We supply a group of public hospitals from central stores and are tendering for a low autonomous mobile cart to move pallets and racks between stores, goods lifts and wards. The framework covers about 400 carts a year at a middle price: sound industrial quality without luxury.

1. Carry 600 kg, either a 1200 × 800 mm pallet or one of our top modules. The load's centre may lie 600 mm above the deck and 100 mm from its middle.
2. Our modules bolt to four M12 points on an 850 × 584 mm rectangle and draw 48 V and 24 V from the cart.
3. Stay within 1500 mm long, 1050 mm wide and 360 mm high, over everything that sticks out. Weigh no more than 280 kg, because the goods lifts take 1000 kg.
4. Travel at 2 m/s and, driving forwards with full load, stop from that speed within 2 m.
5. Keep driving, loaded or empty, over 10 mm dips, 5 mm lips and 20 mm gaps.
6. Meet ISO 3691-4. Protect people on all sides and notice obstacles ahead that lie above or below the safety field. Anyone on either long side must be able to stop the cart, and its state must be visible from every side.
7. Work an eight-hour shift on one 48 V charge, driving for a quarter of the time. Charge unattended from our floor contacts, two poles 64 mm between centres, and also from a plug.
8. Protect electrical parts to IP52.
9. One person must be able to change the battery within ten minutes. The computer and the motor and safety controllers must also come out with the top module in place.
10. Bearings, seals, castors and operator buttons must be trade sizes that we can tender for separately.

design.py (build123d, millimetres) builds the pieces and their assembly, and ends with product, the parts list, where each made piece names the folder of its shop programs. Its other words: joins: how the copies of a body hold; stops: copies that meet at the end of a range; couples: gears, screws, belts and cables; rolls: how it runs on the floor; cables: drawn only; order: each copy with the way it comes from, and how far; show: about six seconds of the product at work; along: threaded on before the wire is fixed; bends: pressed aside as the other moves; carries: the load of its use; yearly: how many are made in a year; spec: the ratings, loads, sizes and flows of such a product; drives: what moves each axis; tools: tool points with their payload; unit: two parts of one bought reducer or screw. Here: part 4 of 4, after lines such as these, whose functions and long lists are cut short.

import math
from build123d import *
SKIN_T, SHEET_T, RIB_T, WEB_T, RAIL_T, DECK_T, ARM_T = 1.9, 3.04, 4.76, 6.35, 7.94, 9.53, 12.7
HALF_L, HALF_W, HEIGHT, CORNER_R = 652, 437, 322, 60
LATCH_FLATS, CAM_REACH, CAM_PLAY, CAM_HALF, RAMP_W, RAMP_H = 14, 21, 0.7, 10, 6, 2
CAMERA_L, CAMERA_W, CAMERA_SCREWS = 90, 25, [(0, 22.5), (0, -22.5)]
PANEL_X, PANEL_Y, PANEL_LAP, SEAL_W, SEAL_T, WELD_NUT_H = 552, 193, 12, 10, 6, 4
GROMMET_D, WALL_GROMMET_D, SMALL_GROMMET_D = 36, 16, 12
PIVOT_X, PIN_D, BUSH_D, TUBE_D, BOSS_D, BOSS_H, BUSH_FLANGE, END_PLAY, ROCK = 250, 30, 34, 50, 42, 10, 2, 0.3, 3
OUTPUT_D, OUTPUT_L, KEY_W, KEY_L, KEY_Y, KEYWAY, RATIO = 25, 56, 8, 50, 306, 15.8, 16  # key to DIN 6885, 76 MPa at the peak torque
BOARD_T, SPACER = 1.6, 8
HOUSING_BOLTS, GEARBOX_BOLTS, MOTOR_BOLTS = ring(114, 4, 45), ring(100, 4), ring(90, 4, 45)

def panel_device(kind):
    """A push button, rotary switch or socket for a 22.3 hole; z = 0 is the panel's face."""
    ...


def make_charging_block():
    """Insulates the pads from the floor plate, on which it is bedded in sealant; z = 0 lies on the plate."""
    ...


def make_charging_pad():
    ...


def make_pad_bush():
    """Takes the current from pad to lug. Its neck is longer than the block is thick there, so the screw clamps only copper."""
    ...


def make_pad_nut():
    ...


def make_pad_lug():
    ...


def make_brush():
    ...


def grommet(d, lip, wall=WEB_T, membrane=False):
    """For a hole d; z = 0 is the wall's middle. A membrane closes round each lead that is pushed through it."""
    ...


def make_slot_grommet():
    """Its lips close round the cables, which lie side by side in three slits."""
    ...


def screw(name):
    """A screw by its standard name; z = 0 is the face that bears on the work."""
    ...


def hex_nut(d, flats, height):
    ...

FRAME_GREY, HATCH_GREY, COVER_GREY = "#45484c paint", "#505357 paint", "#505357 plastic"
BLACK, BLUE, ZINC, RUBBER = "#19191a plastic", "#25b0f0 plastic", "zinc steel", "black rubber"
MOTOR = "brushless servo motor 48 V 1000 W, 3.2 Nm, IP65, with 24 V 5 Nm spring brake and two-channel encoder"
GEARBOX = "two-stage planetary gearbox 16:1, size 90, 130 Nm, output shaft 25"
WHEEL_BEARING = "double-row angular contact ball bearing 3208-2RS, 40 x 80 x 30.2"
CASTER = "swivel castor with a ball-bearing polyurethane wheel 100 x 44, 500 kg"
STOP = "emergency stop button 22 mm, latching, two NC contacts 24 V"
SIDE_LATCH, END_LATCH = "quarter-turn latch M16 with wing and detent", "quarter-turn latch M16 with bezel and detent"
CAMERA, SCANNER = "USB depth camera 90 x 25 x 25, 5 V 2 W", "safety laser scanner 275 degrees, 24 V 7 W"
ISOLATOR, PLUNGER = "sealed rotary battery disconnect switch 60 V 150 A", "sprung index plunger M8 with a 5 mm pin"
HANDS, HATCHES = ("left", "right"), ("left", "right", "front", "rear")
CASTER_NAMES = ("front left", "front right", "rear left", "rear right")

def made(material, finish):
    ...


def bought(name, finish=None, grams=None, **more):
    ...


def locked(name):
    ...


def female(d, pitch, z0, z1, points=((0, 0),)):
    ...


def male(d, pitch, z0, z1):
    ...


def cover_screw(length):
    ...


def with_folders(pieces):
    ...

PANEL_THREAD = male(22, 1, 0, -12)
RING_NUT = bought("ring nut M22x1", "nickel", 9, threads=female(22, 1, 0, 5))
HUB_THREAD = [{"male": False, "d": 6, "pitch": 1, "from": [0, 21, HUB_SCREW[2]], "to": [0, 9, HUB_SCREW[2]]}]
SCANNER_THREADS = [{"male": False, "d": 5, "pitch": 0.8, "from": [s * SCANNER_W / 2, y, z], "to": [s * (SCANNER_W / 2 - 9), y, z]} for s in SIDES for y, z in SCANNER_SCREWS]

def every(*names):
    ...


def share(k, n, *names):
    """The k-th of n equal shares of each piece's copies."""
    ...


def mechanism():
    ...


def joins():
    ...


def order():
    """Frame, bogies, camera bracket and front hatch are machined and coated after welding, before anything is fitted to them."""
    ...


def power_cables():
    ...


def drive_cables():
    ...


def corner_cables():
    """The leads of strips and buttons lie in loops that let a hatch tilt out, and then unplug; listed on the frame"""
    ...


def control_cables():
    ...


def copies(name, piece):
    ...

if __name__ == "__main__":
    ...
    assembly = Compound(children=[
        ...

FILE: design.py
        *copies("Brake release switch", panel_device("switch")),  # Brake release switch
        *copies("Charging socket", panel_device("socket")),  # Charging socket
        *copies("Control nut", hex_nut(22, 27, 5)),  # Control nut
        *copies("Module socket", panel_device("socket")),  # Module socket
        *copies("Socket nut", hex_nut(22, 27, 5)),  # Socket nut
        *copies("Charging block", make_charging_block()),  # Charging block
        *copies("Block screw", screw("ISO10642 M4x12")),  # Block screw
        *copies("Charging pad", make_charging_pad()),  # Charging pad
        *copies("Pad bush", make_pad_bush()),  # Pad bush
        *copies("Pad screw", screw("ISO10642 M5x25")),  # Pad screw
        *copies("Pad nut", make_pad_nut()),  # Pad nut
        *copies("Pad lug", make_pad_lug()),  # Pad lug
        *copies("Brush", make_brush()),  # Brush
        *copies("Brush screw", screw("ISO7380 M4x8")),  # Brush screw
        *copies("Grommet", grommet(GROMMET_D, 2.5, membrane=True)),  # Grommet
        *copies("Wall grommet", grommet(WALL_GROMMET_D, 1.5, RIB_T, membrane=True)),  # Wall grommet
        *copies("Small grommet", grommet(SMALL_GROMMET_D, 1.5)),  # Small grommet
        *copies("Slot grommet", make_slot_grommet()),  # Slot grommet
    ])

product = {
    "name": "Autonomous mobile pallet carrier, 600 kg",
    "yearly": 400,
    "pieces": with_folders({
        "Inner web": made("mild steel S235", FRAME_GREY),
        "Outer web": made("mild steel S235", FRAME_GREY),
        "End wall": made("mild steel S235", FRAME_GREY),
        "Bulkhead": made("mild steel S235", FRAME_GREY),
        "Compartment wall": made("mild steel S235", FRAME_GREY),

        "Weld nut": bought("hexagon weld nut M5 DIN 929", "steel", 2, material="mild steel S235", threads=female(5, 0.8, -0.6, WELD_NUT_H)),
        "Front floor": made("mild steel S235", FRAME_GREY),
        "Rear floor": made("mild steel S235", FRAME_GREY),
        "Top rail": made("mild steel S235", FRAME_GREY),
        "Load post": made("mild steel S235", FRAME_GREY),
        "Outrigger": made("mild steel S235", FRAME_GREY),
        "Corner post": made("mild steel S235", FRAME_GREY),
        "Rear shelf": made("mild steel S235", FRAME_GREY),
        "Stop bar": made("mild steel S235", FRAME_GREY),
        "Socket shelf": made("mild steel S235", FRAME_GREY),
        "Pin boss": made("mild steel S235", FRAME_GREY),
        "Nut boss": made("mild steel S235", FRAME_GREY),
        "Tray post": made("mild steel S235", FRAME_GREY),
        "Tray runner": made("mild steel S235", FRAME_GREY),
        "Skirt bar": made("mild steel S235", FRAME_GREY),
        "Button bracket": made("structural steel S355", FRAME_GREY),
        "Cover lug": made("mild steel S235", FRAME_GREY),
        "Hatch rest": made("mild steel S235", FRAME_GREY),
        "Battery tray": made("mild steel S235", FRAME_GREY),
        "Retainer post": made("mild steel S235", FRAME_GREY),
        "Tie bar": made("mild steel S235", FRAME_GREY),
        "Belly plate": made("mild steel S235", FRAME_GREY),
        "Belly screw": locked("ISO7380 M4x6"),
        "Bogie arm": made("structural steel S355", ZINC),
        "Bogie rib": made("structural steel S355", ZINC),
        "Front shelf": made("structural steel S355", ZINC),
        "Pivot tube": made("structural steel S355", ZINC),
        "Pivot bush": bought("flanged PTFE-lined bronze plain bush 30 x 34 x 26", "bronze", 46, material="phosphor bronze"),
        "Pivot pin": made("steel C45", "nickel"),
        "Pivot bolt": locked("ISO4762 M16x150"),
        "Buffer": bought("rubber buffer 25 x 20 with M8 stud", RUBBER, 24, material="rubber NR", threads=male(8, 1.25, 0, -8)),
        "Traction plate": made("mild steel S235", ZINC),
        "Traction bolt": locked("ISO4762 M8x45"),
        "Bearing housing": made("steel C45", ZINC),
        "Housing screw": locked("ISO4762 M8x20"),
        "Bearing outer ring": bought(WHEEL_BEARING, "steel", 360),
        "Bearing inner ring": bought(WHEEL_BEARING, "steel", 240),
        "Bearing cover": made("aluminium 6061-T6", "aluminium"),
        "Bearing cover screw": locked("ISO4762 M4x16"),
        "Shaft seal": bought("radial shaft lip seal 50 x 68 x 8 DIN 3760", RUBBER, 24, material="rubber NBR"),
        "Wheel shaft": made("alloy steel 42CrMo4", "nickel"),
        "Locknut": bought("bearing locknut KM8 M40x1.5 DIN 981 with locking patch", "steel", 84, threads=female(40, 1.5, 0, 9)),
        "Wheel core": made("ductile iron", "#1f4a44 paint"),
        "Tyre": made("TPU", "#2f6156 plastic"),
        "Wheel ring": made("mild steel S235", ZINC),
        "Wheel screw": locked("ISO4762 M8x25"),
        "Gearbox case": bought(GEARBOX, "aluminium", 2300, threads=female(5, 0.8, 0, 14, MOTOR_BOLTS)),
        "Gearbox carrier": bought(GEARBOX, "steel", 1400),
        "Gearbox sun": bought(GEARBOX, "steel", 300, threads=HUB_THREAD),
        "Hub screw": locked("ISO4026 M6x10"),
        "Key": bought("parallel key DIN 6885 A 8 x 7 x 50", "steel", 21),
        "Motor key": bought("parallel key DIN 6885 A 6 x 6 x 28", "steel", 8),
        "Gearbox screw": locked("ISO4762 M6x20"),
        "Motor stator": bought(MOTOR, "black paint", 2100),
        "Motor rotor": bought(MOTOR, "steel", 1100),
        "Motor brake": bought(MOTOR, "blackened steel", 750),
        "Motor encoder": bought(MOTOR, BLACK, 150),
        "Motor screw": locked("ISO4762 M5x20"),
        "Caster plate": bought(CASTER, ZINC, 620),
        "Caster fork": bought(CASTER, ZINC, 560),
        "Caster wheel": bought(CASTER, "#2c3c48 plastic", 1200),
        "Caster bolt": locked("ISO4017 M8x16"),
        "Deck": made("aluminium 6061-T6", "#1b1b1c paint"),
        "Deck screw": locked("ISO10642 M8x20"),
        "Front deck seal": bought("self-adhesive EPDM sponge tape 8 x 3", RUBBER, 6, material="foam"),
        "Rear deck seal": bought("self-adhesive EPDM sponge tape 8 x 3", RUBBER, 5, material="foam"),
        "Post seal": bought("EPDM sponge washer 24 x 36 x 3", RUBBER, 0.3, material="foam"),
        "Deck lid": made("aluminium 5052-H32", "#1b1b1c paint"),
        "Lid gasket": made("foam", RUBBER),
        "Lid screw": locked("ISO10642 M3x8"),
        "Pallet stop": made("aluminium 6061-T6", "aluminium"),
        "Pallet stop screw": locked("ISO4762 M8x25"),
        "Side trim": made("PVC", BLACK),
        "End trim": made("PVC", BLACK),
        "Scanner bumper": made("PC-ABS", BLACK),
        "Plain bumper": made("PC-ABS", BLACK),
        "Trim screw": locked("ISO7380 M5x12"),
        "Lower scanner cover": made("PC-ABS", COVER_GREY),
        "Lower plain cover": made("PC-ABS", COVER_GREY),
        "Upper scanner cover": made("PC-ABS", COVER_GREY),
        "Upper plain cover": made("PC-ABS", COVER_GREY),
        "Insert": bought("INSERT M5x8"),
        "Lower cover screw": cover_screw(16),
        "Upper cover screw": cover_screw(12),
        "Lamp lens": made("PC", "white plastic"),
        "Lamp board": made("FR4", "green plastic"),
        "Lamp screw": bought("TAPPING 2.2x6.5"),
        "Stop cup": made("ABS", "#d2bd35 plastic"),
        "Stop switch": bought(STOP, BLACK, 30, threads=male(22, 1, 0, -16)),
        "Stop head": bought(STOP, "#ee2433 plastic", 10),
        "Stop nut": RING_NUT,
        "Side hatch": made("aluminium 5052-H32", HATCH_GREY),
        "Front hatch": made("aluminium 5052-H32", HATCH_GREY),
        "Front apron": made("aluminium 5052-H32", HATCH_GREY),
        "Rear hatch": made("aluminium 5052-H32", HATCH_GREY),
        "Side strip": bought("self-adhesive RGB LED status strip in a diffuser, 690 long, 24 V 5 W", BLUE, 40),
        "End strip": bought("self-adhesive RGB LED status strip in a diffuser, 360 long, 24 V 3 W", BLUE, 20),
        "Side latch housing": bought(SIDE_LATCH, "chrome", 10, threads=male(16, 1, 0, -8)),
        "Side latch spindle": bought(SIDE_LATCH, "chrome", 10, threads=female(5, 0.8, -13.5, -1)),
        "End latch housing": bought(END_LATCH, BLACK, 16, threads=male(16, 1, 0, -8)),
        "End latch spindle": bought(END_LATCH, "chrome", 11, threads=female(5, 0.8, -13.5, -1)),
        "Latch nut": bought("panel nut M16x1", ZINC, 5, threads=female(16, 1, 0, 4)),
        "Latch cam": made("structural steel S355", ZINC),
        "Cam screw": locked("ISO7380 M5x8"),
        "Grip screw": bought("oval-point socket set screw M5x6 with locking patch", "blackened steel", 0.7, threads=male(5, 0.8, 0, CAM_PLAY - 6)),
        "Camera pocket": made("ABS", "#2b2c2e plastic"),
        "Pocket screw": locked("ISO7380 M5x10"),
        "Camera bracket": made("structural steel S355", FRAME_GREY),
        "Camera plate": made("mild steel S235", FRAME_GREY),
        "Plate screw": locked("ISO7380 M5x12"),
        "Camera": bought(CAMERA, "aluminium", 68, threads=female(3, 0.5, -CAMERA_W, 5 - CAMERA_W, CAMERA_SCREWS)),
        "Camera glass": bought(CAMERA, BLACK, 4),
        "Camera screw": locked("ISO4762 M3x8"),
        "Scanner bracket": made("mild steel S235", ZINC),
        "Scanner": bought(SCANNER, "#e3c012 paint", 1000, threads=SCANNER_THREADS),
        "Scanner hood": bought(SCANNER, "#08080a plastic", 150),
        "Scanner screw": locked("ISO4762 M5x10"),
        "Antenna": bought("dual-band WiFi panel antenna", BLACK, 50),
        "Post screw": locked("ISO4762 M4x8"),
        "Floor sensor": bought("time-of-flight proximity sensor 24 V 0.3 W", BLACK, 12),
        "Sensor screw": bought("TAPPING 2.9x13"),
        "Corner box": bought("passive M8 distribution box, 6 ports, 9-core trunk lead", BLACK, 90),
        "Box screw": locked("ISO4762 M4x10"),
        "Battery": bought("sealed lithium-ion battery pack 48 V 34 Ah with BMS protection, thermistors and CAN", "#30507a paint", 11000),
        "Battery retainer": made("mild steel S235", ZINC),
        "Battery stop": made("mild steel S235", ZINC),
        "Retainer pad": bought("FOOT 12x3"),
        "Retainer screw": locked("ISO4762 M5x12"),
        "Battery switch": bought(ISOLATOR, BLACK, 220),
        "Switch spindle": bought(ISOLATOR, "steel", 30, threads=female(5, 0.8, -17, -6.4)),
        "Switch screw": locked("ISO4762 M5x10"),
        "Battery lever": made("mild steel S235", "red paint"),
        "Lever screw": locked("ISO7380 M5x8"),
        "Lock sleeve": bought(PLUNGER, "blackened steel", 15, threads=male(8, 1.25, 0, -8)),
        "Lock pin": bought(PLUNGER, BLACK, 8),
        "Front tray": made("aluminium 5052-H32", "aluminium"),
        "Rear tray": made("aluminium 5052-H32", "aluminium"),
        "Tray screw": locked("ISO4762 M5x12"),
        "Computer": bought("fanless industrial computer with inertial sensor, CAN, RS-485 and isolated I/O, 24 V 45 W", "aluminium", 1700),
        "Motor controller": bought("servo controller 48 V, 40 A, 80 A peak, with precharge, separate logic supply, CAN, ramp-stop input and safe torque off", "black paint", 600),
        "Safety controller": bought("modular safety controller with speed monitor, 24 V 8 W", "#e3c012 plastic", 700),
        "Converter": bought("DC converter 48 V to 24 V, 10 A, with remote on/off", "aluminium", 300),
        "Fuse block": bought("three-way fuse block 58 V with fuses of 50, 20 and 10 A", BLACK, 120),
        "Drive fuse block": bought("four-way fuse block 58 V 150 A with fuses of 40, 40, 40 and 20 A", BLACK, 160),
        "Brake chopper": bought("brake chopper 56 V with built-in 1.2 ohm resistor, 5 kJ a stop", "aluminium", 400),
        "Router": bought("WiFi router with five Ethernet ports, 24 V 5 W", "light grey paint", 250),
        "Speaker": bought("waterproof loudspeaker 8 ohm 5 W", BLACK, 150),
        "Contactor": bought("DC contactor 150 A with mirror contact and suppressed coil 24 V 2 W", BLACK, 400),
        "Main fuse": bought("sealed fuse holder IP67 with 100 A 58 V bolt-down fuse", "red plastic", 90),
        "Holder screw": locked("ISO4762 M4x10"),
        "Minus bar": bought("insulated bus bar 150 A, eight studs", BLACK, 130),
        "Unit screw": locked("ISO4762 M4x8"),
        "Power board": made("FR4", "green plastic"),
        "Light board": made("FR4", "green plastic"),
        "Spacer": bought("hexagon spacer M3 x 8, male-female", "brass", 2, threads=male(3, 0.5, 0, -5) + female(3, 0.5, SPACER, SPACER - 6)),
        "Board screw": bought("ISO4762 M3x6"),
        "Operator panel": made("aluminium 5052-H32", "black paint"),
        "Front panel": made("aluminium 5052-H32", "black paint"),
        "Panel gasket": made("foam", RUBBER),
        "Panel screw": locked("ISO7380 M5x12"),
        "Push button": bought("sealed push button 22 mm, two changeover contacts (power, stop, resume)", BLUE, 25, threads=PANEL_THREAD),
        "Button nut": RING_NUT,
        "Brake release switch": bought("rotary selector switch 22 mm, 24 V", BLACK, 30, threads=PANEL_THREAD),
        "Charging socket": bought("keyed touch-proof panel socket 22 mm, 60 V 20 A, with two pilot contacts", "nickel", 30, threads=PANEL_THREAD),
        "Control nut": RING_NUT,
        "Module socket": bought("sealed touch-proof panel socket 22 mm, 60 V 20 A, each keyed for its own plug", "nickel", 30, threads=PANEL_THREAD),
        "Socket nut": RING_NUT,
        "Charging block": made("acetal (POM)", BLACK),
        "Block screw": locked("ISO10642 M4x12"),
        "Charging pad": made("copper", "nickel"),
        "Pad bush": made("copper", "nickel"),
        "Pad screw": bought("ISO10642 M5x25"),
        "Pad nut": bought("all-metal lock nut M5 with captive conical washer", ZINC, 2, threads=female(5, 0.8, 0, 6)),
        "Pad lug": bought("angled ring terminal M5 for 10 mm2", "copper", 4, material="copper"),
        "Brush": bought("nylon strip brush 136 long", BLACK, 15),
        "Brush screw": locked("ISO7380 M4x8"),
        "Grommet": bought("split membrane grommet IP54 for a 36 hole", RUBBER, 5, material="rubber EPDM"),
        "Wall grommet": bought("split membrane grommet IP54 for a 16 hole", RUBBER, 1, material="rubber EPDM"),
        "Small grommet": bought("rubber grommet for a 12 hole", RUBBER, 1, material="rubber EPDM"),
        "Slot grommet": bought("slit cable entry grommet IP54, 118 x 44", RUBBER, 40, material="rubber EPDM"),
    }),
    **mechanism(),
    "joins": joins(),
    "stops": [{"joint": f"{hand} bogie", "at": at, "between": [f"Bogie arm-{k + 1}", rib]} for k, hand in enumerate(HANDS) for at, rib in zip((-ROCK, ROCK), share(k, 2, "Outrigger"))],
    "bends": [[buffer, arm] for k, arm in enumerate(every("Bogie arm")) for buffer in share(k, 2, "Buffer")],
    "couples": [{"follows": f"{hand} rotor", "drive": f"{hand} wheel", "ratio": RATIO, "between": share(k, 2, "Gearbox sun", "Gearbox carrier"), "unit": True} for k, hand in enumerate(HANDS)],
    # 3.2 Nm x 16 x 0.94 = 48 Nm; 1146 degrees a second is 2 m/s
    "drives": [{"joint": f"{hand} wheel", "by": share(k, 2, "Motor stator", "Motor rotor"), "rated": 48, "peak": 120, "speed": 1146, "brake": True} for k, hand in enumerate(HANDS)],
    "rolls": {"along": [1, 0, 0], "wheels": [*([f"{hand} wheel", tyre] for hand, tyre in zip(HANDS, every("Tyre"))),
                                             *([f"{name} caster", wheel] for name, wheel in zip(CASTER_NAMES, every("Caster wheel")))]},
    # The load's centre may be 900 above the deck within 90 of the middle, or 600 above it within 150: at the brakes' 2 m/s2 the rear casters then stay down.
    "tools": [{"on": "Deck-1", "at": [0, 0, HEIGHT], "payload_kg": 600}],
    "carries": [{"on": ["Deck-1"], "newtons": 5900}],
    # 48 V, 100 A: battery, main fuse beside its plug, disconnect switch, Contactor-1; back by the minus bar. Red and black 16 mm2 cores.
    #   From the live stud of Contactor-1, the fuse block: pads by Contactor-3 (50 A, 10 mm2), charging socket by Contactor-4 (20 A, 2.5 mm2), converter (10 A, 2.5 mm2).
    # 48 V switched, 48 A, 120 A peak: Contactor-1, Contactor-2, drive fuse block. Each load has its own fuse, feed and return:
    #   motor controllers (24 A, 60 A peak each; 40 A, 10 mm2), brake chopper (56 V, 2.6 kW; 40 A, 6 mm2), the module's power socket (20 A, 2.5 mm2).
    # 24 V, 10 A: converter, power board; fused branches to safety controller, computer, router, light board, module socket, the controllers' logic and the brakes.
    # On and off: the power button closes the converter's remote input, and a relay on the power board holds it; the computer reads the button's
    #   second contact, shuts down and drops the relay. Off, nothing is fed.
    # Motors: phases (orange) and commutation (green) from their controllers, which the computer commands by CAN (violet).
    # Encoders: the second channel of each (yellow) goes to the safety controller.
    # Stop buttons, scanners and operator buttons: two channels each (yellow) to the safety controller. It has both controllers ramp down at 1.5 m/s2
    #   (63 Nm a wheel with full load) and watches the speed; at rest it takes the torque off in two channels (yellow) and closes the brakes.
    #   After a stop button it also drops Contactor-1 and -2; if the ramp fails, it does all three at once.
    #   Power and resume use their buttons' NO contacts; the operator's stop uses the NC contacts, so that an open lead stops the robot.
    # Brakes: release A switches their plus and release B their minus, each by its own lead and plug, and each is read back.
    #   The safety controller also reads the brake release switch.
    # Scanners' range data, computer, safety controller and module: Ethernet (green) to the router, which has the two antennas.
    # Charging: the BMS reports charge, current and temperatures by CAN. The computer closes Contactor-3 or -4 when the sense core in its coil lead finds
    #   a charger; the socket's pilot contacts go to the safety controller, which holds the drives off while a plug is in.
    # Lamps (white and red, corner by corner), RGB status strips and floor sensors (an input each): by the corner boxes to the light board, which is on the computer's RS-485.
    # Cameras and speaker: from the computer. No fan.
    "cables": power_cables() + drive_cables() + corner_cables() + control_cables(),
    "order": order(),
    "show": [{"light": True, "seconds": 0.3},
             {"move": {"roll": 120, "front left swivel": 180, "front right swivel": -180, "rear left swivel": 180}, "seconds": 0.9},
             {"move": {"roll": 800}, "seconds": 1.8},
             {"move": {"roll": 680, "front left swivel": 0, "front right swivel": 0, "rear left swivel": 0, "rear right swivel": 180}, "seconds": 0.9},
             {"move": {"roll": 0}, "seconds": 1.8},
             {"move": {"front right stop": -4}, "seconds": 0.3}],
    "spec": {"size": [1350, 920, 347], "grams": 244000, "volts": 48, "ip": 52, "run_hours": 8},
}
